Hand-over note after the visit to the assembly-station builder

The customer builds benches for small mechanical assemblies and wants a four-axis SCARA robot arm for them, 200 a year. Fitters now load the parts by hand and cannot keep up.

**Work**
- Reach 450 mm, parts as near as 200 mm, feeders up to 100° either side of straight ahead. Lift at least 130 mm.
- Gripper and part weigh 2 kg as a rule, 6 kg at most. Some parts are pressed home with 400 N for a moment, also at full reach.
- One 2 kg part every 4 s: a quarter turn out and back, four 100 mm strokes, 1 s for gripping.
- Repeats within ±0.05 mm.

**Fit**
- The bench has four M8 threads, 144 mm across by 120 mm deep. From their centre, two 8 mm pins, 9 mm high, stand at (70, -86) and (-70, 76), rear positive.
- Free spot 200 x 300 mm, cables not counted. Guard roof 900 mm above the bench. Two people lift the arm in: 25 kg at most.
- Grippers use the holes of ISO 9409-1-25-4-M4 and centre on a 10 mm spigot.
- On the arm they need two 6 mm air lines and a 15-pole D-sub.
- The existing cabinet gives 200 V for four servo axes, 800 W in all, and 24 V for brakes and signals.

**Safety and surroundings**
- When power fails, the load stays up. A person can then free it by hand, and can see when the drives are live.
- If the arm runs into the end of its swing at full speed with 6 kg, the taught positions must survive.
- Dry indoor air, no washing down, no clean room.

**Money**
- Factory cost up to 7,000 euros without the cabinet.
- We are a small machine builder. Tooling may cost 60,000 euros, spread over five years, and two fitters assemble the arm with hand tools.

The designer's answer:

**What the 4 s cycle and the 400 N push ask for**

Two quarter turns of 0.65 s and four strokes of 0.3 s make 2.5 s; with gripping, 3.5 s. With the shoulder held to 200°/s, a quarter turn in 0.65 s needs 17.5 rad/s². I estimate 1.6 kg m² for the links about the shoulder at full reach and 0.3 for the geared rotor. With 2 kg at 450 mm (0.4 kg m²) that is 2.3 kg m² and 40 N m. With 6 kg it is 3.1 kg m².

Pressing with 400 N at full reach tips the arm with 400 x 0.45 = 180 N m. The worst case is a crash at the end of the swing. At 450°/s (7.85 rad/s), 3.1 kg m² would carry 96 J, so I size that stop for 100 J. Payload and elbow can't take such a blow, so the controller holds the shoulder to 200°/s (3.49 rad/s), which leaves 19 J.

**Splitting 450 mm between two links**

Equal links of 225 mm would fold closer, but would put 6 kg at 225 mm from the elbow: 0.30 kg m². I take 265 and 185 mm, which gives 0.21. With the elbow turning ±142° the tool still comes in to 165 mm.

**Shoulder and elbow without backlash**

A planetary gearbox with 3 arc minutes of play would let the tool wander 0.39 mm at 450 mm. Both joints therefore get strain wave units, 51:1 as mounted, with their own crossed roller bearings.

| Axis | Need | Available |
|---|---|---|
| Shoulder, 400 W | 40 N m for 0.8 s in each 4 s | 39 rated, 98 peak |
| Elbow, 200 W | 90° in 0.4 s, about 0.36 kg m²: 14 N m | 22 rated, 55 peak |
| Lift, 100 W | 69 N to hold 6 kg and the shaft, 400 N to press | 135 rated, 400 peak |
| Roll, 100 W | half turn in 0.3 s, 6 kg 40 mm off axis: 1.3 N m | 3.3 rated, 10 peak |

The shoulder motor hangs in the pedestal and the elbow motor rides on the outer link. Both have a 60 mm flange and take the same turned adapter. At 600°/s the elbow motor turns at 5,100 rpm, under its 6,000 limit.

**One shaft that lifts and turns**

A separate lifting screw would need a carriage with the roll motor and gearbox on it, about 1 kg more to lift. Instead I buy a 20 mm shaft with screw and spline grooves and two rotating nuts. Both motors then stay on the frame.

The lift belt runs 24 to 36 teeth. With a 20 mm lead, 0.32 N m gives 0.32 x 1.5 x 2π / 0.02 = 151 N, or 135 N after losses. Three times the rated current gives about 400 N. The roll drive has a 7:1 gearbox and a 20 to 40 tooth belt. Turning the spline nut alone would also raise or lower the shaft, so the lift motor must run along with every roll.

For the same reason both motors need a brake. The lift brake holds 0.48 x 1.5 x 2π / 0.02 = 226 N. The roll brake holds 6.7 N m, where a 7 kg load on the screw makes 0.2 N m. A button on the arm releases both, and a yellow lamp shows live drives. When the cabinet is dead, a 24 V battery pack plugged into the rear panel feeds the button.

**Ending the swing without losing the taught points**

Hard urethane takes about 3 J/cm³. One pad for each end, sharing the same 58 mm of length, would be 18 cm³ each and see 5.5 J/cm³. So a single pad, 28 x 23 x 58 mm, serves both ends. It lies between two steel caps in an anvil behind the shoulder, and a block under the inner link pushes in whichever cap it reaches. Less the hole for its pins, that gives 36.5 cm³ and 2.7 J/cm³.

For 100 J I estimate up to 18 kN at 70 mm from the axis, about 1,300 N m. Two 10 mm dowels, 182 mm apart, carry it from top plate to pedestal with 7.1 kN each. The bench pins, 214 mm apart, take 6.1 kN each. Neither joint relies on friction. Anvil and caps are quenched and tempered 42CrMo4.

The elbow stops on a urethane sleeve round a hardened 16 mm pin. At 8 kN the pin sees about 270 MPa. The lift has urethane sleeves at both ends.

**Castings, plate and sheet within the tooling money**

Pedestal, inner link and outer frame are sand castings in A356, treated to T6 and then milled. Pressure dies for three such pieces would, at my guess of 40,000 euros each, use the tooling money twice. Sand patterns ask for draft, round corners and 2 mm of stock on the pedestal's machined faces.

The top plate is milled from 18 mm 6061, so the shoulder drive can be built on the bench. Nut carrier, the nuts' pulleys, collars and nose cap are turned 6061. Motor plates, frames and brackets are laser-cut sheet, bent where needed. The one mould is for the ABS cover, 2.5 mm thick, because its shape wraps motors, belts and shaft in one piece.

**Getting twelve leads past two joints**

A passage through the joints would need hollow motors and reducers. The cost aim rules them out, so the harness arches over the arm in a 40 mm conduit from behind the shoulder to the elbow axis. It holds three motor leads, three encoder leads, two earths, a control lead, the user lead and two air tubes. A rubber-lined clip under each gland takes pull and twist. The arm's gland stands on a steel panel carried by three sheet frames, so the cover bears none of the pull.

The harness ends in three slim plugs behind the rear panel. They pass the 29 mm gland bores one by one, so the loom is made and tested off the robot.

**Assembly and service**

Reducer, motor and stop go on the top plate, which is lowered onto the pedestal's dowels. The inner link is bolted to the reducer. The outer link is built on the bench: spline nut and roll drive, then screw nut and lift drive, then frames and panel. It is bolted on from below. Jack screws tension each belt.

The cover's window is a closed ring, so the cover goes on over the conduit's free end and later lifts along the conduit. Encoder cells come out with the front panel and are changed with the controller on.

**Check against the brief**

- Reach 450 mm, inner limit 165 mm, swing ±120°: met. Near both joints' ends only the controller keeps the tool off pedestal and conduit.
- Lift: met as a stroke, 150 mm against 130. But the gripper's face runs from 162 down to 12 mm above the bench, so 130 mm of lift over the bench leaves 32 mm for gripper and part. The customer has still to give their lengths; longer ones need a taller pedestal.
- 6 kg: met on drive torque; the shoulder needs 3.1 x 17.5 = 54 N m of its 98 peak. At the bottom of the stroke the shaft with its tool coupling hangs 255 mm out of its nut and sways while the arm swings, so programs should swing with the tool raised.
- 400 N: just reached at peak current, with no margin; to be tested, with the shoulder reducer's tilt under 180 N m. If the push falls short, the lift motor needs a smaller pulley.
- 4 s cycle: 3.5 s worked out, with the shoulder slowed for the crash; to be tested.
- ±0.05 mm: to be tested.
- Bench spot: met, 166 mm wide and 244 mm deep over the air fittings. Bench holes, pins, gripper holes and spigot: met.
- Height: the shaft reaches 607 mm. The conduit's crown is estimated at 780 mm with the arm swung fully back; to be tested.
- Mass: about 20 kg by estimate; to be weighed.
- Air lines, D-sub, 200 V, 24 V and 800 W: met.
- Dry indoor air: met; the shaft can stay bare, without bellows.
- Power failure: the load stays up, met. Freeing it by hand: met only once a battery pack comes with each robot, because the release button needs 24 V and the cabinet's may be off too. The pack holds two sealed 12 V lead-acid batteries of 1.2 Ah in series and a 1 A fuse, and hangs on its own charger within reach of the arm; neither is in the model yet. With the cabinet switched off, its plug takes the place of the cabinet's in the signal socket; a person then holds the load and presses the button. Both brakes draw 0.6 A, which the pack gives for about an hour, and the encoders keep their count on the cells in the base. Shoulder and elbow have no brakes and can be pushed whenever the drives are off. Lamp for live drives: met.
- Crash: missed, because the payload's jolt is the weak spot; the changed stop is to be tested, since the pad's stiffness is a handbook figure. At 450°/s, if the arm stayed rigid, 6 kg at full reach would pull sideways with about 1.1 kN: 200 N m at the elbow, far over its drive's 55 peak, and a hard bend for a lowered tool shaft. A motor still driving at 98 N m would add about 19 J and take the pad to 3.3 J/cm³, past its limit. At 200°/s the arm brings 19 J, and even with 19 J more from the motor the pad sees only 1.0 J/cm³. The jolt falls with the speed, to about 0.5 kN and 90 N m, which is still over the elbow's peak. The stop must therefore be softer and longer, so that the jolt of payload and outer link stays within what elbow drive, tool shaft and pad can take; its travel has to be worked out and may cost swing beyond the feeders' 100°. The elbow's own stop misses too: at 600°/s its sleeve pushes back with 8 kN about 80 mm from the axis, or 640 N m, and 6 kg then pulls sideways with about 2 kN. It also needs more and softer travel. Pad and keeper pins are renewed after a crash.
- Cost: not costed; the T6 treatment, the shops' pressing and the battery pack with its charger have still to be priced. Sand castings, sheet frames, shared motors and adapters, and the outside conduit serve it.
- Tooling: not costed; one mould and three sets of patterns. Robot and tooling both need quotes, against 7,000 and 60,000 euros, before release.
- Hand tools: met. Pressed-in pins, nuts and board spacers need an arbor press, so the shops deliver the parts with dowels, stop pin, nuts and spacers already in; the keeper pins are driven with a hammer.

The model that follows doesn't have the softer stops or the battery pack yet, and that holds up its release.

design.py (build123d, millimetres) builds the pieces and their assembly, and ends with product, the parts list, where each made piece names the folder of its shop programs. Its other words: bodies: what moves as one, the first standing still; joins: how the copies of a body hold; joints: a tree, each at 0 in the pose drawn; stops: copies that meet at the end of a range; couples: gears, screws, belts and cables; cables: drawn only; order: each copy with the way it comes from, and how far; show: about six seconds of the product at work; stands: false if it is held, hung or bolted down; mounted: what a wall, door or bench holds; part_of: the larger machine; yearly: how many are made in a year; spec: the ratings, loads, sizes and flows of such a product; drives: what moves each axis; tools: tool points with their payload. Part 1 of 4:

FILE: design.py
import math
from collections import namedtuple
from functools import cache

from build123d import *


# ---------------------------------------------------------------- axes
INNER_LENGTH, OUTER_LENGTH = 265, 185
J1_POSE, J1_RANGE, J1_STOP = -66, 120, 122  # from straight ahead; STOP: where the buffer is first met
J2_POSE, J2_RANGE, J2_STOP = 125, 142, 143
STROKE, LIFT_LEFT, OVERTRAVEL = 150, 14, 5  # LIFT_LEFT: what remains of the stroke upward
J4_RANGE = 360

# ---------------------------------------------------------------- screws, fits and seals
PITCH = {3: 0.5, 4: 0.7, 5: 0.8, 6: 1, 8: 1.25}
TAP_DRILL = {3: 2.5, 4: 3.3, 5: 4.2, 6: 5, 8: 6.8}
CLEARANCE = {3: 3.4, 4: 4.5, 5: 5.5, 6: 6.6, 8: 9}
COUNTERBORE = {3: 6, 4: 8, 5: 10, 6: 11, 8: 14}
CAP_HEAD = {3: (5.5, 2.5), 4: (7, 3), 5: (8.5, 4), 6: (10, 5), 8: (13, 6)}  # ISO 4762: head, key
BUTTON_HEAD = {3: (5.7, 1.65, 2), 4: (7.6, 2.2, 2.5)}  # ISO 7380: head, height, key
SET_KEY = {4: 2, 5: 2.5, 6: 3}  # ISO 4026
WASHER_T, SPRING_WASHER_T, NUT_AF, NUT_T = 0.8, 0.9, 7, 3.2  # ISO 7089, DIN 127 and ISO 4032, M4
CLINCH_HOLE, CLINCH_BODY = {3: 4.2, 4: 5.4, 5: 6.4}, {3: (6.3, 1.5), 4: (7.9, 2), 5: (8.7, 2)}  # self-clinching nuts
DRILL_POINT = 140
FIT, LEAD_IN = 0.04, 0.5  # play of a spigot in its H7 bore; chamfer of both
EDGE_BREAK = 0.5  # chamfer of the cut edges that a hand meets
DRIVE_FIT = 0.01  # play of the three pilots, in H6 bores, that centre a motor on its strain wave reducer
CORD, GROOVE_W, GROOVE_DEPTH = 1.5, 2, 1.15  # O-rings
DOWEL_D, DOWEL_L, DOWEL_IN, DOWEL_ROOM = 10, 28, 15, 1.5  # ROOM: left in the hole beyond each end
DOWEL_PRESS, DOWEL_SLIP = 0.02, 0.02  # its holes are reamed so much under in the pedestal, and over in the top plate
PIN_PRESS, KEY_PRESS, GLUE_GAP = 0.03, 0.02, 0.1  # an m6 pin's hole is reamed so much under; the keys' seats are P9
DRAFT, CORE_DRAFT, STOCK = 1, 2, 2  # sand castings
CAST_STOCK = "sand casting, heat treated to T6, 70 HB or more"  # all three are solution treated, quenched and aged before they are machined

UP, DOWN = (Align.CENTER, Align.CENTER, Align.MIN), (Align.CENTER, Align.CENTER, Align.MAX)
FLIP = Rot(180, 0, 0)


def tan(angle):
    return math.tan(math.radians(angle))


def polar(radius, angle):
    return radius * math.cos(math.radians(angle)), radius * math.sin(math.radians(angle))


def bolt_circle(d, count, start=0):
    return [polar(d / 2, start + 360 * k / count) for k in range(count)]


def grid(xs, ys):
    return [(x, y) for x in xs for y in ys]


def both(size):
    return -size, size


def shifted(points, x, y=0):
    return [(px + x, py + y) for px, py in points]


def on_top(points, z):
    """Places on a face that looks up."""
    return [Pos(x, y, z) for x, y in points]


def beneath(points, z):
    """Places on a face that looks down."""
    return [Pos(x, y, z) * FLIP for x, y in points]


def upright(points, y, way):
    """Places (x, z) on a face that looks along way times y."""
    return [Pos(x, y, z) * Rot(-90 * way, 0, 0) for x, z in points]


def radial(radius, angle, z):
    """A place on a round face, looking outward."""
    return Rot(0, 0, angle) * Pos(radius, 0, z) * Rot(0, 90, 0)


# ---------------------------------------------------------------- bought drive units
Reducer = namedtuple("Reducer", "size od pilot ring_pcd output_pcd m length flex_d seal seat_seal ring_screw output_screw")
J1_REDUCER = Reducer(25, 110, 85, 102, 77, 4, 37, 62, 66, 88, 22, 35)
J2_REDUCER = Reducer(20, 90, 70, 84, 62, 3, 33.5, 49.5, 53, 72, 20, 30)
RING_T, RING_SCREWS, OUTPUT_SCREWS, PILOT_DEPTH, REDUCTION = 14, 12, 16, 3, 51
DIAPHRAGM_RELIEF = 0.5  # the diaphragm stands back so far from its rim's face, and the seat is sunk so far under it
Servo = namedtuple("Servo", "frame pilot pilot_h pcd holes flange shaft shaft_l body brake encoder")
J1_SERVO = Servo(60, 50, 3, 70, 4, 6.5, 14, 30, 85, 0, 25)
J2_SERVO = J1_SERVO._replace(body=60)
J3_SERVO = J4_SERVO = Servo(40, 30, 2.5, 46, 2, 5, 8, 25, 45, 38, 24)
Plug = namedtuple("Plug", "w l depth h")  # w, l and depth of its nose, which enters no other kind's socket; h: height of its body
MOTOR_PLUGS = {"power": Plug(9, 9, 3.5, 8), "encoder": Plug(7, 11, 3.5, 8), "brake": Plug(4, 12, 3.5, 8)}
SOCKET_H, SOCKET_WALL, PLUG_WALL, PLUG_KEY, PLUG_PLAY = 4, 2.5, 2, 2, 0.1
LATCH_W, LATCH_T, LATCH_BARB, LATCH_AT = 4, 0.8, 0.4, 2
GEARBOX_L, GEARBOX_RATIO, GEARBOX_SHAFT = 42, 7, 12
Key = namedtuple("Key", "shaft w length depth at")  # DIN 6885 A; at: its middle, from the motor's flange
LARGE_KEY, GEARBOX_KEY = Key(J1_SERVO.shaft, 5, 12, 3, 22), Key(GEARBOX_SHAFT, 4, 16, 2.5, 15)
SMALL_KEY = Key(J4_SERVO.shaft, 3, 16, 1.8, 15)  # 8 mm servo shafts are sold with the 3 mm keyway
HUB_WEB, END_WASHER_D, END_WASHER_T = 3, 15, 1


def ring_holes(reducer):
    return bolt_circle(reducer.ring_pcd, RING_SCREWS, 180 / RING_SCREWS)


def output_holes(reducer):
    return bolt_circle(reducer.output_pcd, OUTPUT_SCREWS, 180 / OUTPUT_SCREWS)


def output_grip(reducer):
    """What the link's screws clamp: they go two diameters into the output ring."""
    return reducer.output_screw - 2 * reducer.m


def flange_holes(servo):
    return bolt_circle(servo.pcd, servo.holes, 45)


def sockets(servo):
    """Where power, brake and encoder plug in on the motor's +x side: (y, z)."""
    aside = 9 if servo.frame > 40 else 0
    places = {"power": (aside, 10 - servo.body), "encoder": (-aside, -servo.body - servo.brake - 11)}
    return {**places, "brake": (0, -servo.body - servo.brake / 2)} if servo.brake else places


# ---------------------------------------------------------------- motor adapter and its seat
ADAPTER_D, ADAPTER_T, ADAPTER_SPIGOT, ADAPTER_SPIGOT_L = 88, 8, 64, 8
ADAPTER_HOLES, ADAPTER_THREAD, ADAPTER_DRILL = bolt_circle(80, 4), 7.1, 8.2  # blind and flat, so that no grease gets through
ADAPTER_SEAL, ADAPTER_SEAL_AT, MOTOR_SEAL = 61, 4, 54
SEAT_FLOOR = 10
MOTOR_FACE = -SEAT_FLOOR - ADAPTER_T  # from the reducer's seat

# ---------------------------------------------------------------- pedestal
FOOT_W, FOOT_FRONT, FOOT_REAR, FOOT_T, FOOT_R = 166, -64, 124, 13, 3
RELIEF_W, RELIEF_DEPTH = 60, 3
FOOT_HOLES, LOCK_WASHER_T = grid(both(72), (-24, 96)), 2
# Two blind 8 H7 holes under the foot take the bench's ISO 8734 pins, which stand 9 high. They locate the robot, and hold the
# shoulder stop's blow without the bolts' friction
FOOT_DOWELS, FOOT_DOWEL_D, FOOT_DOWEL_DEPTH = [(70, -50), (-70, 112)], 8, 10
BODY_W, BODY_FRONT, BODY_REAR, BODY_H = 120, -58, 118, 187
BODY_FOOT_W = 126
PLINTH, PLINTH_REAR, PLINTH_H = 1, 120, 6  # what the cutter leaves where it faces the bolt seats
BOX_W, BOX_REAR, BOX_BOTTOM = 96, 152, 36  # cable box
SIDE_WALL, END_WALL, FLOOR_T, RIM_T, RIM_W, CAST_R = 7, 12, 11, 20, 13, 5
FRONT_WINDOW, REAR_WINDOW = (90, 20, 165), (68, 50, 172)  # width, sill, lintel
CORE_PRINT, CAST_BLEND = 25, 3
TOP_SCREWS = grid(both(53), (-38, 40, 106))
TOP_DOWELS = [(42, 113), (-40, -49)]  # they hold the same blow without the screws' friction
DOWEL_PAD, DOWEL_PAD_GAP = 6, 56  # the front rim is so much wider at its corners, and they stand so far apart
TOP_THREAD, PANEL_THREAD = 10, 8.5

TOP_T, TOP_R, TONGUE_R, TOP_GRIP = 18, 2, 9, 12
GLAND_Y, GLAND_M, GLAND_PITCH, GLAND_THREAD, GLAND_BORE = 116, 36, 1.5, 15, 29
GLAND_NECK, GLAND_D, GLAND_H, GLAND_SEAT, CONDUIT_D = 12, 56, 43, 18, 40
TOP_EARTH, UNDER_THREAD = (-30, 78), 9  # every earth point is masked bare for its serrated washer

# Under each gland, on its axis, a rubber-lined clip grips the harness. The twelve leads pack to 19.5 to 20.5, so they sink 0.3 to 0.7
# into its liner; they twist in the conduit, between the two clips, and stay 4 clear of each gland's bore
CLIP_D, CLIP_W, CLIP_T, CLIP_BEND, CLIP_HOLE, CLIP_SCREW_X, CLIP_END = 19, 12, 0.8, 1.5, 5.3, 17.5, 23.5
LINER_T, LINER_W, LINER_LIP, LINER_RUN, LINER_ARC = 1.5, 14.4, 0.8, 7.7, 298
CLIP_SEAT, CLIP_LEGS, CLIP_WASHER_T = CLIP_D / 2 + LINER_T + CLIP_T, 2 * CLIP_T + 0.2, 1  # SEAT: from the bundle's axis; LEGS: both, as closed
CLIP_GAP = 25  # from the gland's inner end to the clip's middle
BRACKET_W, BRACKET_LEG, BRACKET_BAR, BRACKET_END, BRACKET_T, BRACKET_R = 64, 10, 16, 27, 2, 1.5
BRACKET_HOLES = grid(both((BRACKET_W - BRACKET_LEG) / 2), (22,))
BASE_BRACKET, BASE_DROP = Pos(0, GLAND_Y) * Rot(0, 0, 180), GLAND_THREAD - TOP_T + CLIP_GAP  # its clip's screw faces the rear window

FRONT_W, FRONT_Z, FRONT_T = 115, (17, 186.5), 1.5
FRONT_SCREWS = grid(both(51), (22, 181))
TRAY_SCREWS = grid(both(19), (30,))
REAR_W, REAR_Z, REAR_T = 94, (38, 185), 3
REAR_SCREWS = grid(both(41), (45, 177))
REAR_DSUB, REAR_EARTH, REAR_AIR = (-26.5, 108), (26, 126), grid(both(22), (153,))
Shell = namedtuple("Shell", "z flange square boss front cutout pin rings")  # box-mounting sockets to MIL-DTL-26482
POWER_SHELL = Shell(72, 39.7, 31.75, 33.6, 34.9, 35.3, 1.6, ((23, 13, 8), (12, 7, 9.5), (0, 1, 9.5)))  # shell 22; rings of pins: circle, count, length
SIGNAL_SHELL = Shell(113, 33.3, 27, 27.2, 28.6, 29, 1, ((19, 17, 8), (12, 11, 8), (5, 4, 8)))  # shell 18
SHELLS, SOCKET_FLANGE_T, SOCKET_BACK = (POWER_SHELL, SIGNAL_SHELL), 2.4, 20
DSUB_BODY, DSUB_CUTOUT, DSUB_BACK, DSUB_FLANGE_T = (27.5, 10.7), (28.8, 11.4), 12, 1  # IEC 60807, shell size A, mounted from behind
DSUB_HOLES, DSUB_HOLE, DSUB_NUT_L = grid(both(16.65), (0,)), 3.2, 4
DSUB_POCKET, DSUB_POCKET_R, DSUB_WALL = (42, 15), 3.5, 1.5  # the panel is thinned to what the plug can reach through
POST_M, POST_PITCH, POST_AF, POST_H, POST_STUD, POST_THREAD = 2.85, 0.635, 4.75, 4.8, 6.35, 4  # screw locks, 4-40 UNC
AIR_M, AIR_BACK, AIR_TUBE, PANEL_PLAY, LUG_L, LUG_H = 14, 12, 6, 0.3, 17, 2.15

# The harness ends in three plugs, whose sockets sit on a plate behind the rear panel. With all other leads and both air tubes
# beside it, each passes a bore of 26.6, so the finished loom goes through the glands
HARNESS_PLUGS = {"power": Plug(12, 12, 9, 12), "signal": Plug(10, 13, 9, 12), "user": Plug(6, 14, 9, 12)}
INLINE_H, INLINE_BACK, INLINE_EAR, INLINE_EAR_T, INLINE_HOLES = 8, 10, 8, 2, grid((0,), both(13))
INLINE_Z, INLINE_USER_X = 99, -23
INLINE_PLACES = {"power": Pos(0, POWER_SHELL.z) * Rot(0, 0, 90), "signal": Pos(0, INLINE_Z) * Rot(0, 0, -90), "user": Pos(INLINE_USER_X, INLINE_Z)}  # latches outward
PLUG_PLATE_W, PLUG_PLATE_Z, PLUG_PLATE_T, PLUG_PLATE_GAP, PLUG_PLATE_ARM = 38, (59, 117), 3, 50, 6
PLUG_PLATE_HOLES = grid(both(26), (POWER_SHELL.z,))

TRAY_W, TRAY_T, TRAY_R, TRAY_BOTTOM, TRAY_TOP, TRAY_END = 80, 2, 2, 23, 42, 56
CELL_D, CELL_L, CELL_PITCH, HOLDER_Y, HOLDER_L, HOLDER_FLOOR = 14.3, 50.3, 15.5, -19, 58, 2
CELL_X = [(k - 1.5) * CELL_PITCH for k in range(4)]
HOLDER_HOLES = grid(both(35.5), (0,))
BOARD_T, BOARD_R, BOARD_HOLE, SPACER_L, SPACER_D = 1.6, 2, 3.2, 8, 4.2
BATTERY_BOARD, BATTERY_BOARD_Y = (68, 38), 35
BATTERY_BOARD_HOLES = grid(both(29.5), both(14.5))
CELL_PADS, BATTERY_PLUGS = grid((15, 5, -5, -15), (-10,)), {"arm": (5, 10), "shoulder": (-13, 10)}

# ---------------------------------------------------------------- inner link and stops
LINK_W, LINK_T, LINK_EDGE, LINK_GAP = 110, 36, 4, 3
FLUTE_W, FLUTE_DEPTH = 14, 2
FLUTE_BREAK = 0.6  # from the link's widest line: it breaks the flute's edges 0.25 to 0.5 on the drafted side
LINK_POCKET, LINK_WALL, LINK_RIB, LINK_DECK = (86, 216), 10, 6, 7
J1_WELL, J2_WELL, WELL_DEPTH = 60, 48, 23  # grease rooms
GREASE_PORTS, GREASE_THREAD = [radial(LINK_W / 2, 180, LINK_T / 2), radial(INNER_LENGTH + LINK_W / 2, 0, LINK_T / 2)], 8
BLOCK_AT, BLOCK_L, BLOCK_W, BLOCK_T, BLOCK_R, BLOCK_SUNK, BLOCK_GRIP = 65, 22, 84, 20, 4, 6.5, 11
BLOCK_HOLES, BLOCK_THREAD, SEAT_PLAY = grid((0,), both(14)), 16, 0.1
# Shoulder: one pad serves both ends of the swing. It lies between two steel caps in the anvil, behind the reducer. A nose of the block
# passes over the near jaw's sill and pushes that cap in, while the far jaw holds the other. After a crash the pad is renewed
PAD_Y, PAD_W, PAD_T, PAD_H, PAD_SQUEEZE = 69.5, 28, 58, 23, 0.2  # T: between the caps; SQUEEZE: at each end
PAD_CAP_T, PAD_CAP_H, PAD_CAP_BEVEL, PAD_CAP_SLOT, PAD_CAP_PLAY = 6, 24, 3, (8, 4.5), 0.5  # PLAY: to the anvil's web, which guides it
ANVIL_Y, ANVIL_W, ANVIL_L, ANVIL_R, ANVIL_SUNK = 73, 90, 26, 4, 5  # its tenon, and the seat for it
ANVIL_H, ANVIL_REAR, ANVIL_REAR_W, ANVIL_GRIP = 24.5, 27, 84, 13  # its jaws stand further out beside the reducer, to leave the pad its length
ANVIL_HOLES, TENON_H, GLAND_ROOM = grid(both(35), (20,)), 4.5, 0.5  # the ears seat on the top plate, and the tenon stands clear of its floor
JAW_X, JAW_R, SILL_H, SILL_Y, SILL_R = PAD_T / 2 + PAD_CAP_T, 3.5, 11.5, 3, 2  # SILL_Y: behind it a jaw has its full height
TROUGH_FLOOR, TROUGH_Y = ANVIL_H - PAD_CAP_H, PAD_Y - ANVIL_Y + PAD_W / 2 + PAD_CAP_PLAY
NOSE_HEEL, NOSE_Y = 25, 78  # a nose's back starts so far from the block's middle, and meets its face at that y when it touches
# A spring pin in each jaw keeps cap and pad in the anvil; both pins are punched on into the pad's hole to take it out
KEEPER_D, KEEPER_L, KEEPER_WALL, KEEPER_CHAMFER, KEEPER_SLOT, KEEPER_HOLE, KEEPER_Z = 4, 30, 0.8, 0.75, 0.48, 5, 6.5  # ISO 8752
KEEPERS = [Pos(0, PAD_Y - ANVIL_Y) * radial(ANVIL_W / 2, turn, KEEPER_Z) for turn in (0, 180)]
PAD_CAPS = [Pos(0, PAD_Y - ANVIL_Y) * Rot(0, 0, turn) * Pos(PAD_T / 2, 0, TROUGH_FLOOR) * Rot(90, 90, 0) for turn in (0, 180)]
# Elbow: either flank of the outer frame's web meets one sleeve, which takes 20 J in 5.5 mm (4 degrees) and 8 kN
PIN_D, PIN_L, PIN_BOSS, SLEEVE_D = 16, 60, 36, 40

# ---------------------------------------------------------------- outer frame, from its top face
FRAME_W, FLANGE_T, FLANGE_UNDER, FLANGE_BEVEL, FRAME_DEPTH = 116, 10, 17, 9, 51
BOSS_D, WEB_W, WEB_EDGE, WEB_BLEND = 113, 85, 2, 5
BARREL_D, BARREL_STRAIGHT, BARREL_END_D, BARREL_DEPTH, BARREL_BEVEL, BARREL_FLAT, BARREL_BLEND = 96, 33, 84, 73, 4, 44, 3
FRAME_POCKET, FRAME_POCKET_W, FRAME_FLOOR = (55, 139), 56, 8
ELBOW_SEAT = FRAME_DEPTH + LINK_GAP + PILOT_DEPTH - J2_REDUCER.length
FRAME_THREAD, COVER_THROUGH, FRAME_EARTH = 10, 15.5, (-35, 35)
PIN_X = INNER_LENGTH - (WEB_W + SLEEVE_D) / 2 / math.sin(math.radians(J2_STOP))
CAP_D, CAP_T, CAP_CONE_D, CAP_CONE_H, CAP_END_D, CAP_H, CAP_SPIGOT = 76, 3, 54, 17, 43, 21, 3
CAP_SPIGOT_D, CAP_HOLES, CAP_THREAD = 55.9, bolt_circle(66, 4, 45), 7
# Lift: at full speed with 6 kg the shaft and its drive bring 15.5 J. The lower bumper stands free in the cap's mouth, which the stop
# collar enters; it takes that in 5.5 mm and 5.6 kN, and then fills four fifths of its room
BUMPER_D, BUMPER_BORE, LOW_BUMPER_T, CAP_MOUTH, CAP_NEST = 34, 22, 18, 40, 1.5

# ---------------------------------------------------------------- screw-spline, belts and their motors
SHAFT_D, SHAFT_BORE, SHAFT_L, SHAFT_TOP, SHAFT_PLAIN, LEAD, BALL_D = 20, 14, 420, 267, 30, 20, 3.2
SPLINE_PCD, SPLINE_ROWS = 21.8, 3
TOP_M, TOP_PITCH, TOP_RELIEF = 18, 1, 1.5  # the shaft's upper end is threaded for the collar that ends the down stroke
NUT_D, NUT_FLANGE_D, NUT_FLANGE_T, NUT_HUB, NUT_THREAD = 56, 72, 6, 43.5, 8
NUT_HOLES, HUB_HOLES = bolt_circle(64, 6, 30), bolt_circle(36, 6)
SPLINE_SEAT, SPLINE_RING, SPLINE_SPAN = -17, (-36, 6), (-47, 16)  # spans from the flange's seat
SCREW_RING, SCREW_SPAN = (-3, 21), (-11, 37)
CARRIER_D, CARRIER_BORE, CARRIER_H, CARRIER_DECK, CARRIER_SPIGOT, CARRIER_SPIGOT_L = 88, 69, 56, 8, 73, 3
CARRIER_GAP, CARRIER_TAIL, CARRIER_GRIP, CARRIER_PCD, CARRIER_ANGLES = 67, 20, 31, 81, (35, 100, -100, -35)
CARRIER_FLUTE, CARRIER_FLUTE_AT = 11, 41.5
CARRIER_HOLES = [polar(CARRIER_PCD / 2, angle) for angle in CARRIER_ANGLES]
HOOD_D, HOOD_SKIRT, HOOD_GAP, HOOD_DECK, HOOD_RIM, HIGH_BUMPER_D = 54, 20, 1, 5, 1.5, 36  # the bumper seat stands still over the screw nut
HOOD_STEP, HOOD_CEILING = (span[1] - NUT_FLANGE_T + HOOD_GAP for span in (SCREW_RING, SCREW_SPAN))
HOOD_H = HOOD_CEILING + HOOD_DECK

BELT_PITCH, BELT_BACK, BELT_LAND = 5, 1.168, 0.572  # HTD 5M
BELT_TOOTH = [(0.58, 1.942), (1.069, 1.608), (1.436, 0.969), (1.8, 0)]
TOOTH_DEPTH, TOOTH_R, TOOTH_FLANK = 2.16, 1.5, 20
Belt = namedtuple("Belt", "teeth width motor nut face standoff key hub")  # key and hub: of the motor's pulley
ROLL_BELT, LIFT_BELT = Belt(80, 15, 20, 40, 17, 25, GEARBOX_KEY, 0), Belt(60, 9, 24, 36, 11, 50, SMALL_KEY, 8)
# Each belt lies on a flange of the nut's pulley and under the one flange of the motor's, which is lowered into it.
PULLEY_HUB, PULLEY_FLANGE, PULLEY_SCREWS = 17, 1.5, (90, 180)  # on the motors
WHEEL_HUB, WHEEL_BORE, WHEEL_RECESS, WHEEL_FLANGE, WHEEL_LIP, WHEEL_GRIP = 52, 22, 3, 2, 2, 13  # on the nuts
SLIM_HUB = 48  # on the screw nut: the cutter for the teeth passes it
ROLL_LEVEL, LIFT_LEVEL = 11.5, 32  # middle of each belt


def pitch_radius(teeth):
    return teeth * BELT_PITCH / (2 * math.pi)


def tip_radius(teeth):
    return pitch_radius(teeth) - BELT_LAND


def belt_run(belt):
    """Distance between the pulleys' axes, and the slant of the straight runs in radians."""
    r1, r2, centres = pitch_radius(belt.motor), pitch_radius(belt.nut), 100
    for _ in range(20):
        slant = math.asin((r1 - r2) / centres)
        centres = (belt.teeth * BELT_PITCH - r1 * (math.pi + 2 * slant) - r2 * (math.pi - 2 * slant)) / (2 * math.cos(slant))
    return centres, slant


def belt_phases(belt):
    """Angles at which a tooth of the belt lies on the motor's pulley and on the nut's."""
    centres, slant = belt_run(belt)
    past = (BELT_PITCH / 2 - centres * math.cos(slant)) % BELT_PITCH
    return [90 - math.degrees(slant - along / pitch_radius(teeth)) for along, teeth in ((BELT_PITCH / 2, belt.motor), (-past, belt.nut))]


ROLL_X, LIFT_X = (OUTER_LENGTH - belt_run(belt)[0] for belt in (ROLL_BELT, LIFT_BELT))
# Plates and standoffs are aluminium: they lead 0.8 W/K from each motor and its brake into the frame, as its rated heat sink would.
PLATE_L, PLATE_W, PLATE_T, PLATE_R, PLATE_TRAVEL = 46, 82, 3, 4, 2
TAB_W, TAB_AT, TAB_H, JACK_DROP, JACK_L = 12, 24, 16, 10, 16
STANDOFF_X, STANDOFF_Y, STANDOFF_AF, STANDOFF_STUD = (-14, 8), 35, 10, 8
STANDOFFS = grid(STANDOFF_X, both(STANDOFF_Y))
ALL_STANDOFFS = shifted(STANDOFFS, ROLL_X) + shifted(STANDOFFS, LIFT_X)

# ---------------------------------------------------------------- collars and tool coupling
COLLAR_D, COLLAR_T, COLLAR_SLIT, COLLAR_SCREW_X, COLLAR_SEAT = 39, 12, 1.5, 14.5, 4  # the screw's head passes the cap's mouth
CIRCLIP_SLOT, CIRCLIP_ROOM = 1.3, 29  # DIN 471 20 x 1.2, sunk into the stop collar's underside
EXTERNAL_CIRCLIP_T = 1.2  # ring thickness
EXTERNAL_CIRCLIP_LUG = 4  # height of the lugs, across the ring
EXTERNAL_CIRCLIP_B = 2.6  # ring's width opposite the gap
EXTERNAL_CIRCLIP_HOLE = 2  # plier holes
EXTERNAL_CIRCLIP_WIDE = 4  # width of a lug, along the ring
EXTERNAL_CIRCLIP_GROOVE = 19  # groove diameter
EXTERNAL_CIRCLIP_GAP = 3.6  # gap between the lugs, fitted
COUPLING_D, COUPLING_L, STEP_D, STEP_L, STUB_D, STUB_L, STUB_BORE = 38, 35, 33, 11, 10, 10, 6.5
COUPLING_SOCKET, COUPLING_SCREW_Z, COUPLING_SCREW_L, COUPLING_ANGLES, TOOL_FLAT = 26, 17, 16, (0, -120), 1
TOOL_PCD, TOOL_THREAD, TOOL_DOWEL, TOOL_DOWEL_DEPTH = 25, 8, 4, 6  # the holes of ISO 9409-1-25-4-M4, round the stub as a pilot
TOOL_HOLES, TOOL_DOWEL_AT = bolt_circle(TOOL_PCD, 4, 45), polar(TOOL_PCD / 2, 0)
CHAMBER_DEPTH, EXIT_W, EXIT_Z, EXIT_ANGLES = 8, 7, (-17, -2), (90, 180)  # the air tubes leave by two slots, the user lead by the stub
TOOL_POSE = 22  # from the outer link's centre line
LOW_COLLAR_TOP = -BARREL_DEPTH - CAP_H - LIFT_LEFT - OVERTRAVEL
CIRCLIP_Z = LOW_COLLAR_TOP - COLLAR_T - SHAFT_TOP + SHAFT_L  # from the shaft's lower end
HIGH_BUMPER_T = SHAFT_TOP - COLLAR_T + LIFT_LEFT - STROKE - OVERTRAVEL - CARRIER_H - NUT_FLANGE_T - HOOD_H

# ---------------------------------------------------------------- cover, from the frame's top face
COVER_H, COVER_WALL, COVER_DRAFT, COVER_EDGE, COVER_BLEND, ROUND_D, ROUND_REAR = 195, 2.5, 0.6, 4, 3, 98, -6
CHEEK_W, CHEEK_X, SLOPE_FROM, SLOPE_STEP = 106, (-4, 174), 146, 2
BAND_H, BAND_SLOPE, BAND_EDGE = 28, 3, 2
COVER_ROOT = COVER_WALL / 2  # radius of the corners inside the band and round its screw bosses
TURRET_D, TURRET_H, TURRET_TAPER = 49, 226, 2.5
COVER_HOLES, COVER_GRIP, NOTCH_W, NOTCH_BOSS = grid((-7, 177), both(53)), 12, 6.5, 10
WINDOW_D, WINDOW_X, WINDOW_W = 62, (16, 130), 90

# ---------------------------------------------------------------- conduit bridge and user panel
SIDE_X, SIDE_Y, SIDE_T, SIDE_R, SIDE_H, SIDE_FLANGE = 84, 48, 2, 1.5, 188, 14
SIDE_BOTTOM_L, SIDE_TOP_L, SIDE_FOOT_L, SIDE_SHIN, SIDE_NECK, SIDE_ARCH = 134, 96, 16, 30, 20, (74, 88)
SIDE_FOOT_HOLES, SIDE_TOP_HOLES = grid(both(58), (-7,)), grid(both(38), (-8,))
SIDE_FEET, USER_SCREWS = ([(SIDE_X + x, side * (SIDE_Y + y)) for x, y in holes for side in both(1)] for holes in (SIDE_FOOT_HOLES, SIDE_TOP_HOLES))
# The cross frame closes the bridge against the conduit's sideways pull; it stands on the side frames' front feet.
CROSS_X, CROSS_FOOT, CROSS_TOP, CROSS_TOP_W, CROSS_ARCH, CROSS_SHIN = 136, 15, 18, 66, (62, 52), 40
CROSS_H, CROSS_W = SIDE_H - SIDE_T, 2 * (SIDE_Y - SIDE_T - SIDE_R)
CROSS_FOOT_HOLES, CROSS_TOP_HOLES = shifted(SIDE_FEET[2:], -CROSS_X), grid((-11,), both(20))
USER_SCREWS += shifted(CROSS_TOP_HOLES, CROSS_X)
USER_T, USER_D, USER_X, USER_W = 3, 86, (8, 135), 94
LAMP_AT, BUTTON_AT, USER_DSUB = (36, -22), (106, 0), (96, 26)
USER_AIR, USER_EARTH = [(66, -24), (46, 24)], (22, -37)
ARM_DROP = GLAND_THREAD - USER_T + CLIP_GAP
LAMP_M, LAMP_D, LAMP_H, LAMP_BACK, BUTTON_BACK = 16, 26, 23, 24, 18
BRAKE_BOARD, BRAKE_BOARD_Z = (54, 36), 118
BRAKE_BOARD_HOLES = grid(both(22.5), (0,))
BRAKE_PLUGS = {"control": (-15, 9), "button": (2, 9), "lamp": (14, 9), "J3": (2, -1), "J4": (-9, -14)}

# ---------------------------------------------------------------- where the links stand
SHOULDER_SEAT = BODY_H + SEAT_FLOOR
LINK_Z = SHOULDER_SEAT + J1_REDUCER.length - PILOT_DEPTH
INNER = Rot(0, 0, J1_POSE - 90) * Pos(0, 0, LINK_Z)
OUTER = INNER * Pos(INNER_LENGTH, 0, LINK_T + LINK_GAP + FRAME_DEPTH) * Rot(0, 0, J2_POSE)
NOSE = OUTER * Pos(OUTER_LENGTH, 0, 0)
TOOL = NOSE * Rot(0, 0, TOOL_POSE)


# ================================================================ features that several pieces share
def half_section(*points):
    """A sketch of (radius, z) points, to revolve about z."""
    with BuildSketch(Plane.XZ) as section:
        Polygon(*points, align=None)
    return section.sketch


def pilot_depth(m, depth):
    return depth + 3 * PITCH[m]


@cache
def drilled_hole(d, depth):
    with BuildPart() as hole:
        revolve(half_section((0, 0), (d / 2, 0), (d / 2, -depth), (0, -depth - d / 2 / tan(DRILL_POINT / 2))), axis=Axis.Z)
    return hole.part


@cache
def tapped_hole(m, depth):
    """A blind thread and its tap drill, downward from z = 0."""
    with BuildPart() as hole:
        add(drilled_hole(TAP_DRILL[m], pilot_depth(m, depth)))
        Cylinder(m / 2, depth, align=DOWN)
    return hole.part


@cache
def pilot_bore(d, depth):
    """A flat-bottomed bore with its lead-in, downward from z = 0."""
    with BuildPart() as bore:
        revolve(half_section((0, 0), (d / 2 + LEAD_IN, 0), (d / 2, -LEAD_IN), (d / 2, -depth), (0, -depth)), axis=Axis.Z)
    return bore.part


@cache
def broken_mouth(d):
    """The chamfer on the mouth of a hole, downward from z = 0."""
    with BuildPart() as mouth:
        Cone(d / 2 - EDGE_BREAK, d / 2 + EDGE_BREAK, 2 * EDGE_BREAK, align=DOWN)
    return mouth.part


@cache
def seal_groove(seal):
    """The face groove of an O-ring of that bore, downward from z = 0."""
    with BuildPart() as groove:
        Cylinder((seal + CORD + GROOVE_W) / 2, GROOVE_DEPTH, align=DOWN)
        Cylinder((seal + CORD - GROOVE_W) / 2, GROOVE_DEPTH, align=DOWN, mode=Mode.SUBTRACT)
    return groove.part


@cache
def reducer_seat(reducer, depth):
    """All that is cut for a reducer and its motor adapter; the seat lies on z = 0 and its recess rises from it."""
    with BuildPart() as cuts:
        with Locations((0, 0, depth)):
            add(pilot_bore(reducer.od, depth))
        with Locations(*beneath([(0, 0)], -SEAT_FLOOR)):
            add(pilot_bore(ADAPTER_SPIGOT, SEAT_FLOOR))
        Cylinder(reducer.pilot / 2 - DIAPHRAGM_RELIEF, DIAPHRAGM_RELIEF, align=DOWN)
        add(seal_groove(reducer.seat_seal))
        with Locations(*ring_holes(reducer)):
            Cylinder(reducer.m / 2, SEAT_FLOOR, align=DOWN)
        with Locations(*on_top(ADAPTER_HOLES, -SEAT_FLOOR)):
            Cylinder(TAP_DRILL[4] / 2, ADAPTER_DRILL, align=UP)
            Cylinder(4 / 2, ADAPTER_THREAD, align=UP)
    return cuts.part


@cache
def output_seat(reducer, well):
    """All that is cut in the inner link for a reducer's output ring, downward from the link's face."""
    with BuildPart() as cuts:
        add(pilot_bore(reducer.pilot, PILOT_DEPTH))
        Cylinder(well / 2, WELL_DEPTH, align=DOWN)
        with Locations((0, 0, -PILOT_DEPTH)):
            add(seal_groove(reducer.seal))
        with Locations(*on_top(output_holes(reducer), -LINK_T)):
            Cylinder(CLEARANCE[reducer.m] / 2, LINK_T - PILOT_DEPTH, align=UP)
            Cylinder(COUNTERBORE[reducer.m] / 2, LINK_T - PILOT_DEPTH - output_grip(reducer), align=UP)
        with Locations(*beneath(output_holes(reducer), -LINK_T)):
            add(broken_mouth(COUNTERBORE[reducer.m]))
    return cuts.part


@cache
def cast_pocket(x0, x1, width, depth):
    """A drafted pocket with round corners, downward from z = 0."""
    with BuildPart() as pocket:
        with BuildSketch():
            with Locations(((x0 + x1) / 2, 0)):
                RectangleRounded(x1 - x0, width, 2 * CAST_R)
        extrude(amount=-depth, taper=CORE_DRAFT)
        fillet(pocket.faces().sort_by(Axis.Z)[0].edges(), CAST_R)
    return pocket.part


@cache
def dsub_cutout():
    with BuildSketch() as cutout:
        RectangleRounded(*DSUB_CUTOUT, 2)
        SlotCenterToCenter(2 * DSUB_HOLES[1][0], DSUB_HOLE)
    return cutout.sketch


@cache
def dsub_pocket(thickness):
    """Upward from the back of a panel of that thickness."""
    with BuildPart() as pocket:
        with BuildSketch():
            RectangleRounded(*DSUB_POCKET, DSUB_POCKET_R)
        extrude(amount=thickness - DSUB_WALL)
    return pocket.part


def sharp_edges(part, hollow=False):
    """The edges along which two faces meet at an angle; with hollow, only those where they meet in a hollow."""
    rims = [(face, set(face.edges())) for face in part.faces()]

    def sharp(edge):
        middle = edge @ 0.5
        normals = [face.normal_at(middle) for face, rim in rims if edge in rim]
        return len(normals) == 2 and normals[0].get_angle(normals[1]) > 8 and (not hollow or part.is_inside(middle + (normals[0] - normals[1]).normalized() * 0.3))
    return part.edges().filter_by(sharp)


def inside_corners(part):
    return sharp_edges(part, hollow=True)


def bent_strip(corners, thickness, radius, plane):
    """The section of a bent sheet, from the corners of its middle line."""
    with BuildSketch(plane) as section:
        with BuildLine():
            FilletPolyline(*corners, radius=radius + thickness / 2)
        trace(line_width=thickness)
    return section.sketch


# ================================================================ base
def drafted_block(y0, y1, z0, z1, width, edge=0):
    """A block that is drawn both ways from the parting at x = 0; its sizes hold at its two ends."""
    lean = width * tan(DRAFT)
    with BuildPart() as block:
        with BuildSketch(Plane.YZ):
            with Locations(((y0 + y1) / 2, (z0 + z1) / 2)):
                Rectangle(y1 - y0 + lean, z1 - z0 + lean)
        extrude(amount=width / 2, both=True, taper=DRAFT)
        if edge:
            fillet(block.edges().filter_by(lambda e: abs(e.center().X) > 1), edge)
    return block.part


def tower(y0, y1, z0, z1, wall=0):
    """The pedestal's body, or the room inside its walls; its sides lean in toward the top."""
    with BuildPart() as block:
        add(drafted_block(y0, y1, z0, z1, FOOT_W))
        for side in both(1):
            split(bisect_by=Plane((side * (BODY_W / 2 - wall), 0, BODY_H), z_dir=(side * (BODY_H - FOOT_T), 0, (BODY_FOOT_W - BODY_W) / 2)), keep=Keep.BOTTOM)
        if wall:
            fillet(block.edges().filter_by(lambda e: abs(e.center().X) > 1), CAST_R)
    return block.part


@cache
def pedestal_outside():
    """The pedestal as cast, with its stock."""
    with BuildPart() as casting:
        add(drafted_block(FOOT_FRONT - STOCK, FOOT_REAR + STOCK, -STOCK, FOOT_T + STOCK, FOOT_W + 2 * STOCK))
        add(tower(BODY_FRONT - STOCK, BODY_REAR - 0.4, FOOT_T / 2, BODY_H + STOCK))
        add(drafted_block(BODY_REAR - END_WALL, BOX_REAR + STOCK, BOX_BOTTOM, BODY_H + STOCK, BOX_W))
        fillet(inside_corners(casting.part).filter_by(lambda e: e.center().Z < BODY_H), CAST_BLEND)
    return casting.part


@cache
def pedestal_core():
    """The room inside, with its three windows and their prints."""
    ceiling = BODY_H - RIM_T
    with BuildPart() as core:
        add(tower(BODY_FRONT + END_WALL + 1.5, BODY_REAR - SIDE_WALL - 1.5, FLOOR_T, ceiling, SIDE_WALL))
        add(drafted_block(BODY_REAR - 2 * RIM_W, BOX_REAR - END_WALL, BOX_BOTTOM + SIDE_WALL + 1, ceiling - 1, BOX_W - 2 * SIDE_WALL, CAST_R))
        add(drafted_block(BODY_FRONT + END_WALL + DOWEL_PAD, BODY_REAR - RIM_W, ceiling - RIM_T, BODY_H + CORE_PRINT, BODY_W - 2 * RIM_W, CAST_R))
        add(drafted_block(BODY_FRONT + END_WALL, 0, ceiling - RIM_T + 2, BODY_H + CORE_PRINT - 2, DOWEL_PAD_GAP, CAST_R))
        add(drafted_block(BODY_REAR - 2 * RIM_W, BOX_REAR - END_WALL - 2, ceiling - RIM_T + 2, BODY_H + CORE_PRINT - 2, BOX_W - 2 * RIM_W - 4, CAST_R))
        add(drafted_block(BODY_FRONT - CORE_PRINT, BODY_FRONT + 2 * END_WALL, *FRONT_WINDOW[1:], FRONT_WINDOW[0], CAST_R))
        add(drafted_block(BOX_REAR - 2 * END_WALL, BOX_REAR + CORE_PRINT, *REAR_WINDOW[1:], REAR_WINDOW[0], CAST_R))
    return core.part


def make_pedestal():
    with BuildPart() as machined:  # what stays inside the machined faces
        with BuildSketch():
            with Locations((0, (FOOT_FRONT + FOOT_REAR) / 2)):
                RectangleRounded(FOOT_W, FOOT_REAR - FOOT_FRONT, FOOT_R)
        extrude(amount=FOOT_T)
        Box(RELIEF_W, 3 * FOOT_REAR, RELIEF_DEPTH, align=UP, mode=Mode.SUBTRACT)
        heights = machined.edges().filter_by(Plane.XY).group_by(Axis.Z)
        chamfer(heights[0] + heights[-1], EDGE_BREAK)
        with Locations((0, BODY_FRONT, FOOT_T)):
            Box(BODY_FOOT_W + 2 * PLINTH, PLINTH_REAR - BODY_FRONT, PLINTH_H, align=(Align.CENTER, Align.MIN, Align.MIN))
            with Locations((0, 0, PLINTH_H)):
                Box(FOOT_W, BOX_REAR - BODY_FRONT, BODY_H - FOOT_T - PLINTH_H, align=(Align.CENTER, Align.MIN, Align.MIN))
    with BuildPart() as pedestal:
        add(pedestal_outside())
        add(machined.part, mode=Mode.INTERSECT)
        add(pedestal_core(), mode=Mode.SUBTRACT)
        top = pedestal.faces().sort_by(Axis.Z)[-1]
        front, rear = (pedestal.faces().filter_by(Plane.XZ).filter_by_position(Axis.Y, y - 0.1, y + 0.1)[0] for y in (BODY_FRONT, BOX_REAR))
        chamfer(top.outer_wire().edges() + front.edges().filter_by_position(Axis.Z, FOOT_T + PLINTH_H, BODY_H)
                + rear.edges().filter_by_position(Axis.Z, BOX_BOTTOM + 1, BODY_H + 1), EDGE_BREAK)
        under_box = Pos(0, BOX_REAR, BOX_BOTTOM - BOX_W / 2 * tan(DRAFT))  # this edge rises by the draft to both sides
        with Locations(*[under_box * Rot(0, lean, 0) * Rot(45, 0, 0) for lean in both(DRAFT)]):
            Box(BODY_W, 4 * EDGE_BREAK, EDGE_BREAK * math.sqrt(2), mode=Mode.SUBTRACT)
        with Locations(*FOOT_HOLES):
            Cylinder(CLEARANCE[8] / 2, FOOT_T, align=UP, mode=Mode.SUBTRACT)
        with Locations(*on_top(TOP_SCREWS, BODY_H)):
            add(tapped_hole(5, TOP_THREAD), mode=Mode.SUBTRACT)
        with Locations(*on_top(TOP_DOWELS, BODY_H)):
            add(drilled_hole(DOWEL_D - DOWEL_PRESS, DOWEL_IN + DOWEL_ROOM), mode=Mode.SUBTRACT)
        with Locations(*beneath(FOOT_DOWELS, 0)):
            add(drilled_hole(FOOT_DOWEL_D, FOOT_DOWEL_DEPTH), mode=Mode.SUBTRACT)
            add(pilot_bore(FOOT_DOWEL_D, 2 * LEAD_IN), mode=Mode.SUBTRACT)
        with Locations(*upright(FRONT_SCREWS, BODY_FRONT, -1), *upright(REAR_SCREWS, BOX_REAR, 1)):
            add(tapped_hole(4, PANEL_THREAD), mode=Mode.SUBTRACT)
    return pedestal.part


def top_plate_outline():
    """Corners (x, y, radius), clockwise from the front left."""
    left = [(-BODY_W / 2, BODY_FRONT, TOP_R), (-BODY_W / 2, BODY_REAR, TOP_R), (-BOX_W / 2, BODY_REAR, TONGUE_R), (-BOX_W / 2, BOX_REAR, TOP_R)]
    return left + [(-x, y, r) for x, y, r in left[::-1]]


def rounded_outline(corners, plane=Plane.XY):
    with BuildSketch(plane) as outline:
        with BuildLine():
            FilletPolyline(*[c[:2] for c in corners], radius=[c[2] for c in corners], close=True)
        make_face()
    return outline.sketch


TOP_M3 = [tuple((BASE_BRACKET * Pos(*hole)).position)[:2] for hole in BRACKET_HOLES]


def make_top_plate():
    with BuildPart() as plate:
        extrude(rounded_outline(top_plate_outline()), amount=TOP_T, dir=(0, 0, 1))
        chamfer(plate.edges().filter_by(Axis.Z, reverse=True), EDGE_BREAK)
        with Locations((0, 0, SEAT_FLOOR)):
            add(reducer_seat(J1_REDUCER, TOP_T - SEAT_FLOOR), mode=Mode.SUBTRACT)
        with Locations(*on_top(TOP_SCREWS, TOP_T)):
            CounterBoreHole(CLEARANCE[5] / 2, COUNTERBORE[5] / 2, TOP_T - TOP_GRIP)
            add(broken_mouth(COUNTERBORE[5]), mode=Mode.SUBTRACT)
        with Locations(*beneath(TOP_DOWELS, 0)):
            add(drilled_hole(DOWEL_D + DOWEL_SLIP, DOWEL_L - DOWEL_IN + DOWEL_ROOM), mode=Mode.SUBTRACT)
        with BuildSketch(Plane.XY.offset(TOP_T)):  # seat of the stop anvil
            with Locations((0, ANVIL_Y)):
                RectangleRounded(ANVIL_W + SEAT_PLAY, ANVIL_L + SEAT_PLAY, ANVIL_R)
        extrude(amount=-ANVIL_SUNK, mode=Mode.SUBTRACT)
        with Locations(*shifted(ANVIL_HOLES, 0, ANVIL_Y)):
            Hole(6 / 2)
        with Locations(*beneath(TOP_M3, 0)):
            add(tapped_hole(3, UNDER_THREAD), mode=Mode.SUBTRACT)
        with Locations(*beneath([TOP_EARTH], 0)):
            add(tapped_hole(4, UNDER_THREAD), mode=Mode.SUBTRACT)
        with Locations((0, GLAND_Y, TOP_T)):
            Hole(GLAND_M / 2)  # M36 x 1.5
    return plate.part


def anvil_outline():
    """Corners (x, y, radius), clockwise from the front left; the back is hollowed round the gland."""
    hollow = GLAND_D / 2 + GLAND_ROOM
    apex = GLAND_Y - ANVIL_Y - hollow * math.sqrt(2)
    left = [(-ANVIL_W / 2, -ANVIL_L / 2), (-ANVIL_W / 2, TROUGH_Y), (-ANVIL_REAR_W / 2, ANVIL_REAR), (apex - ANVIL_REAR, ANVIL_REAR)]
    return [(x, y, ANVIL_R) for x, y in left] + [(0, apex, hollow)] + [(-x, y, ANVIL_R) for x, y in left[::-1]]

def make_stop_anvil():
    """Its ears seat on z = 0."""
    with BuildPart() as anvil:
        extrude(rounded_outline(anvil_outline()), amount=ANVIL_H, dir=(0, 0, 1))
        with BuildSketch():
            RectangleRounded(ANVIL_W, ANVIL_L, ANVIL_R)
        extrude(amount=-TENON_H)
        chamfer(anvil.faces().sort_by(Axis.Z)[0].edges(), LEAD_IN)
        with BuildSketch(Plane.XY.offset(TROUGH_FLOOR)):  # the trough, open toward the reducer
            with Locations((0, TROUGH_Y - ANVIL_L)):
                RectangleRounded(2 * JAW_X, 2 * ANVIL_L, JAW_R)
        extrude(amount=ANVIL_H, mode=Mode.SUBTRACT)
        with BuildSketch(Plane.YZ):  # the way of the block's noses
            with Locations((SILL_Y - ANVIL_L / 2, SILL_H + ANVIL_H / 2)):
                RectangleRounded(ANVIL_L, ANVIL_H, SILL_R)
        extrude(amount=ANVIL_W, both=True, mode=Mode.SUBTRACT)
        with Locations(*on_top(ANVIL_HOLES, ANVIL_H)):
            CounterBoreHole(CLEARANCE[6] / 2, COUNTERBORE[6] / 2, ANVIL_H - ANVIL_GRIP)
        with Locations(KEEPERS[0]):
            Hole(KEEPER_D / 2)
    return anvil.part


def make_pad_cap():
    """The pad presses on z = 0; it stands on its edge at y = 0."""
    with BuildPart() as cap:
        Box(PAD_W, PAD_CAP_H, PAD_CAP_T, align=(Align.CENTER, Align.MIN, Align.MIN))
        chamfer(cap.faces().sort_by(Axis.Z)[-1].edges().filter_by(Axis.Y), PAD_CAP_BEVEL)
        with BuildSketch():  # it slides and swivels on its keeper pin
            with Locations((0, KEEPER_Z - TROUGH_FLOOR)):
                SlotOverall(*PAD_CAP_SLOT)
        extrude(amount=PAD_CAP_T, mode=Mode.SUBTRACT)
    return cap.part


def make_motor_adapter():
    spigot, root, top = (ADAPTER_SPIGOT - DRIVE_FIT) / 2, ADAPTER_SPIGOT / 2 - GROOVE_DEPTH, ADAPTER_T + ADAPTER_SPIGOT_L
    rim, bore, groove = ADAPTER_D / 2, J1_SERVO.pilot / 2, ADAPTER_T + ADAPTER_SEAL_AT
    with BuildPart() as adapter:
        revolve(half_section(
            (bore + LEAD_IN, 0), (rim - LEAD_IN, 0), (rim, LEAD_IN), (rim, ADAPTER_T - LEAD_IN), (rim - LEAD_IN, ADAPTER_T), (spigot, ADAPTER_T),
            (spigot, groove - GROOVE_W / 2), (root, groove - GROOVE_W / 2), (root, groove + GROOVE_W / 2), (spigot, groove + GROOVE_W / 2),
            (spigot, top - LEAD_IN), (spigot - LEAD_IN, top), (bore, top), (bore, LEAD_IN)), axis=Axis.Z)
        with Locations(FLIP):
            add(seal_groove(MOTOR_SEAL), mode=Mode.SUBTRACT)
        with Locations(*ADAPTER_HOLES):
            Hole(CLEARANCE[4] / 2)
        with Locations(*flange_holes(J1_SERVO)):
            Hole(4 / 2)
    return adapter.part


def make_front_panel():
    with BuildPart() as panel:
        with BuildSketch():
            with Locations((0, sum(FRONT_Z) / 2)):
                RectangleRounded(FRONT_W, FRONT_Z[1] - FRONT_Z[0], 2)
            with Locations(*FRONT_SCREWS, *TRAY_SCREWS):
                Circle(CLEARANCE[4] / 2, mode=Mode.SUBTRACT)
        extrude(amount=FRONT_T)
    return panel.part


def shell_holes(shell):
    return grid(both(shell.square / 2), both(shell.square / 2))


REAR_M3 = [hole for shell in SHELLS for hole in shifted(shell_holes(shell), 0, shell.z)]
REAR_DSUB_AT = Pos(*REAR_DSUB) * Rot(0, 0, 90)


def rear_panel_blank():
    with BuildSketch() as blank:
        with Locations((0, sum(REAR_Z) / 2)):
            RectangleRounded(REAR_W, REAR_Z[1] - REAR_Z[0], 3)
        with Locations(*REAR_SCREWS, *PLUG_PLATE_HOLES):
            Circle(CLEARANCE[4] / 2, mode=Mode.SUBTRACT)
        for shell in SHELLS:
            with Locations((0, shell.z)):
                Circle(shell.cutout / 2, mode=Mode.SUBTRACT)
        with Locations(*REAR_AIR):
            Circle(AIR_M / 2 + PANEL_PLAY / 2, mode=Mode.SUBTRACT)
        with Locations(REAR_DSUB_AT):
            add(dsub_cutout(), mode=Mode.SUBTRACT)
    return blank.sketch


def make_rear_panel():
    with BuildPart() as panel:
        extrude(rear_panel_blank(), amount=REAR_T)
        with Locations(REAR_DSUB_AT):
            add(dsub_pocket(REAR_T), mode=Mode.SUBTRACT)
        with Locations(*REAR_M3):
            Hole(3 / 2)
        with Locations(REAR_EARTH):
            Hole(CLINCH_HOLE[4] / 2)
    return panel.part


PLUG_PLATE_M3 = [tuple((place * Pos(*hole)).position)[:2] for place in INLINE_PLACES.values() for hole in INLINE_HOLES]


def plug_plate_blank():
    """Its places are the rear panel's; it is wider on the side of the user lead."""
    (arm, middle), side, (low, high) = PLUG_PLATE_HOLES[1], PLUG_PLATE_W / 2, PLUG_PLATE_Z
    under, over, end = middle - PLUG_PLATE_ARM, middle + PLUG_PLATE_ARM, arm + PLUG_PLATE_ARM
    corners = [(side, low), (side, under), (end, under), (end, over), (side, over), (side, high), (-end, high), (-end, under), (-side, under), (-side, low)]
    with BuildSketch() as blank:
        add(rounded_outline([(x, z, 3) for x, z in corners]))
        with Locations(*PLUG_PLATE_HOLES):
            Circle(CLEARANCE[4] / 2, mode=Mode.SUBTRACT)
        for kind, plug in HARNESS_PLUGS.items():
            with Locations(INLINE_PLACES[kind]):
                RectangleRounded(plug.w + 2 * (SOCKET_WALL + PANEL_PLAY), plug.l + 2 * (SOCKET_WALL + PANEL_PLAY), 0.8, mode=Mode.SUBTRACT)
    return blank.sketch


def make_plug_plate():
    with BuildPart() as plate:
        extrude(plug_plate_blank(), amount=PLUG_PLATE_T)
        with Locations(*PLUG_PLATE_M3):
            Hole(3 / 2)
    return plate.part


TRAY_M3 = shifted(HOLDER_HOLES, 0, HOLDER_Y)
TRAY_SPACERS = shifted(BATTERY_BOARD_HOLES, 0, BATTERY_BOARD_Y)


def make_battery_tray():
    middle = [(BODY_FRONT + TRAY_T / 2, TRAY_BOTTOM), (BODY_FRONT + TRAY_T / 2, TRAY_TOP - TRAY_T / 2), (TRAY_END, TRAY_TOP - TRAY_T / 2)]
    with BuildPart() as tray:
        extrude(bent_strip(middle, TRAY_T, TRAY_R, Plane.YZ), amount=TRAY_W / 2, both=True)
        with Locations(*upright(TRAY_SCREWS, BODY_FRONT, -1)):
            Cylinder(CLINCH_HOLE[4] / 2, TRAY_T, align=DOWN, mode=Mode.SUBTRACT)
        with Locations(*TRAY_M3):
            Hole(CLINCH_HOLE[3] / 2)
        with Locations(*TRAY_SPACERS):
            Hole(SPACER_D / 2)
    return tray.part


def bracket_nut(drop):
    return upright([(CLIP_SCREW_X, -drop)], CLIP_SEAT + BRACKET_T, 1)[0]


def bracket_outline(drop, top):
    """Corners (x, z) of the bar for the clip, and of its two legs carried up to top."""
    outer, inner = BRACKET_W / 2, BRACKET_W / 2 - BRACKET_LEG
    right = [(inner, BRACKET_BAR / 2 - drop), (inner, top), (outer, top), (outer, -BRACKET_BAR / 2 - drop)]
    return right + [(-x, z) for x, z in right[::-1]]


def clip_bracket(drop):
    """It hangs under a plate at z = 0, astride a gland on the z axis, and holds the clip's middle so far beneath."""
    wall = CLIP_SEAT + BRACKET_T / 2
    middle = [(BRACKET_END, -BRACKET_T / 2), (wall, -BRACKET_T / 2), (wall, -drop - BRACKET_BAR)]
    with BuildPart() as bracket:
        extrude(bent_strip(middle, BRACKET_T, BRACKET_R, Plane.YZ), amount=BRACKET_W, both=True)
        outline = rounded_outline([(x, z, BRACKET_R) for x, z in bracket_outline(drop, 2 * BRACKET_R)], Plane.XZ)
        extrude(outline, amount=2 * BRACKET_END, both=True, mode=Mode.INTERSECT)
        fillet(bracket.edges().filter_by(Axis.Z).group_by(Axis.Y)[-1], BRACKET_R)
        with Locations(*BRACKET_HOLES):
            Hole(CLEARANCE[3] / 2)
        with Locations(bracket_nut(drop)):
            Cylinder(CLINCH_HOLE[5] / 2, BRACKET_T, align=DOWN, mode=Mode.SUBTRACT)
    return bracket.part


def make_harness_bracket():
    return clip_bracket(BASE_DROP)


def make_arm_harness_bracket():
    return clip_bracket(ARM_DROP)


def bare_board(size, holes):
    with BuildPart() as board:
        with BuildSketch():
            RectangleRounded(*size, BOARD_R)
            with Locations(*holes):
                Circle(BOARD_HOLE / 2, mode=Mode.SUBTRACT)
        extrude(amount=BOARD_T)
    return board.part


def make_battery_board():
    return bare_board(BATTERY_BOARD, BATTERY_BOARD_HOLES)


def make_brake_board():
    return bare_board(BRAKE_BOARD, BRAKE_BOARD_HOLES)


# ================================================================ inner link
LINK_POCKET_W = (LINK_W - LINK_RIB) / 2 - LINK_WALL
LINK_POCKETS = grid((0,), both((LINK_RIB + LINK_POCKET_W) / 2))
LINK_PARTING = LINK_T - LINK_EDGE - 1  # where the upper edge begins to round


def link_pocket_plan():
    """The rib between the two pockets swells into a boss for the stop pin."""
    with BuildSketch() as plan:
        with Locations(*shifted(LINK_POCKETS, sum(LINK_POCKET) / 2)):
            Rectangle(LINK_POCKET[1] - LINK_POCKET[0], LINK_POCKET_W)
        with Locations((PIN_X, 0)):
            Circle(PIN_BOSS / 2, mode=Mode.SUBTRACT)
        fillet(plan.vertices(), 2 * CAST_R)
    return plan.sketch


def link_pockets():
    """Upward from the underside."""
    with BuildPart() as pockets:
        extrude(link_pocket_plan(), amount=LINK_T - LINK_DECK, taper=CORE_DRAFT)
        fillet(pockets.faces().group_by(Axis.Z)[-1].edges(), CAST_R)
    return pockets.part


@cache
def inner_link_casting():
    with BuildPart() as link:
        with BuildSketch(Plane.XY.offset(LINK_PARTING)):
            with Locations((INNER_LENGTH / 2, 0)):
                SlotCenterToCenter(INNER_LENGTH, LINK_W)
        parting = link.pending_faces[0]
        extrude(amount=LINK_T - LINK_PARTING, taper=DRAFT)
        extrude(parting, amount=-LINK_PARTING, taper=DRAFT)
        ends = link.faces().filter_by(Plane.XY)
        fillet(ends[0].edges() + ends[1].edges(), LINK_EDGE)
        add(link_pockets(), mode=Mode.SUBTRACT)
    return link.part


def make_inner_link():
    with BuildPart() as link:
        add(inner_link_casting())
        chamfer(link.faces().sort_by(Axis.Z)[0].inner_wires().edges(), EDGE_BREAK)
        with BuildSketch(Plane.YZ.offset(-LINK_W)):
            with Locations(*grid(both(LINK_W / 2 + FLUTE_DEPTH), (LINK_T / 2,))):
                RectangleRounded(4 * FLUTE_DEPTH, FLUTE_W, FLUTE_DEPTH)
            for side in both(1):
                with Locations((side * (LINK_W / 2 - FLUTE_BREAK), LINK_T / 2)):
                    Trapezoid(FLUTE_W + FLUTE_DEPTH, FLUTE_DEPTH, 45, rotation=90 * side)
        extrude(amount=INNER_LENGTH + 2 * LINK_W, mode=Mode.SUBTRACT)
        with Locations(FLIP):
            add(output_seat(J1_REDUCER, J1_WELL), mode=Mode.SUBTRACT)
        with Locations((INNER_LENGTH, 0, LINK_T)):
            add(output_seat(J2_REDUCER, J2_WELL), mode=Mode.SUBTRACT)
        with BuildSketch():  # seat of the stop block
            with Locations((BLOCK_AT, 0)):
                RectangleRounded(BLOCK_L + SEAT_PLAY, BLOCK_W + SEAT_PLAY, BLOCK_R)
        extrude(amount=BLOCK_SUNK, mode=Mode.SUBTRACT)
        with Locations(*beneath(shifted(BLOCK_HOLES, BLOCK_AT), BLOCK_SUNK)):
            add(tapped_hole(8, BLOCK_THREAD), mode=Mode.SUBTRACT)
        with Locations((PIN_X, 0, LINK_T)):  # the stop pin is pressed through until it is flush beneath
            add(pilot_bore(PIN_D - PIN_PRESS, LINK_T), mode=Mode.SUBTRACT)
        with Locations(*GREASE_PORTS):  # a grease passage to each reducer
            Cylinder(5 / 2, GREASE_THREAD, align=DOWN, mode=Mode.SUBTRACT)
            Cylinder(TAP_DRILL[5] / 2, LINK_W / 2, align=DOWN, mode=Mode.SUBTRACT)
    return link.part


def block_outline():
    """Corners (x, y, radius) of what stands below the link, clockwise; at J1_STOP a nose lies flat on its cap."""
    swing = math.radians(J1_STOP - 90)
    root = ((BLOCK_AT - BLOCK_L / 2) * math.cos(swing) - JAW_X) / math.sin(swing)
    tip = (Pos(-BLOCK_AT, 0) * Rot(0, 0, 90 - J1_STOP) * Pos(JAW_X, NOSE_Y)).position
    nose = [(-BLOCK_L / 2, root), (tip.X, tip.Y), (BLOCK_L / 2, NOSE_HEEL)]
    return [(x, y, BLOCK_R) for x, y in [(nose[0][0], -root)] + nose + [(x, -y) for x, y in nose[:0:-1]]]
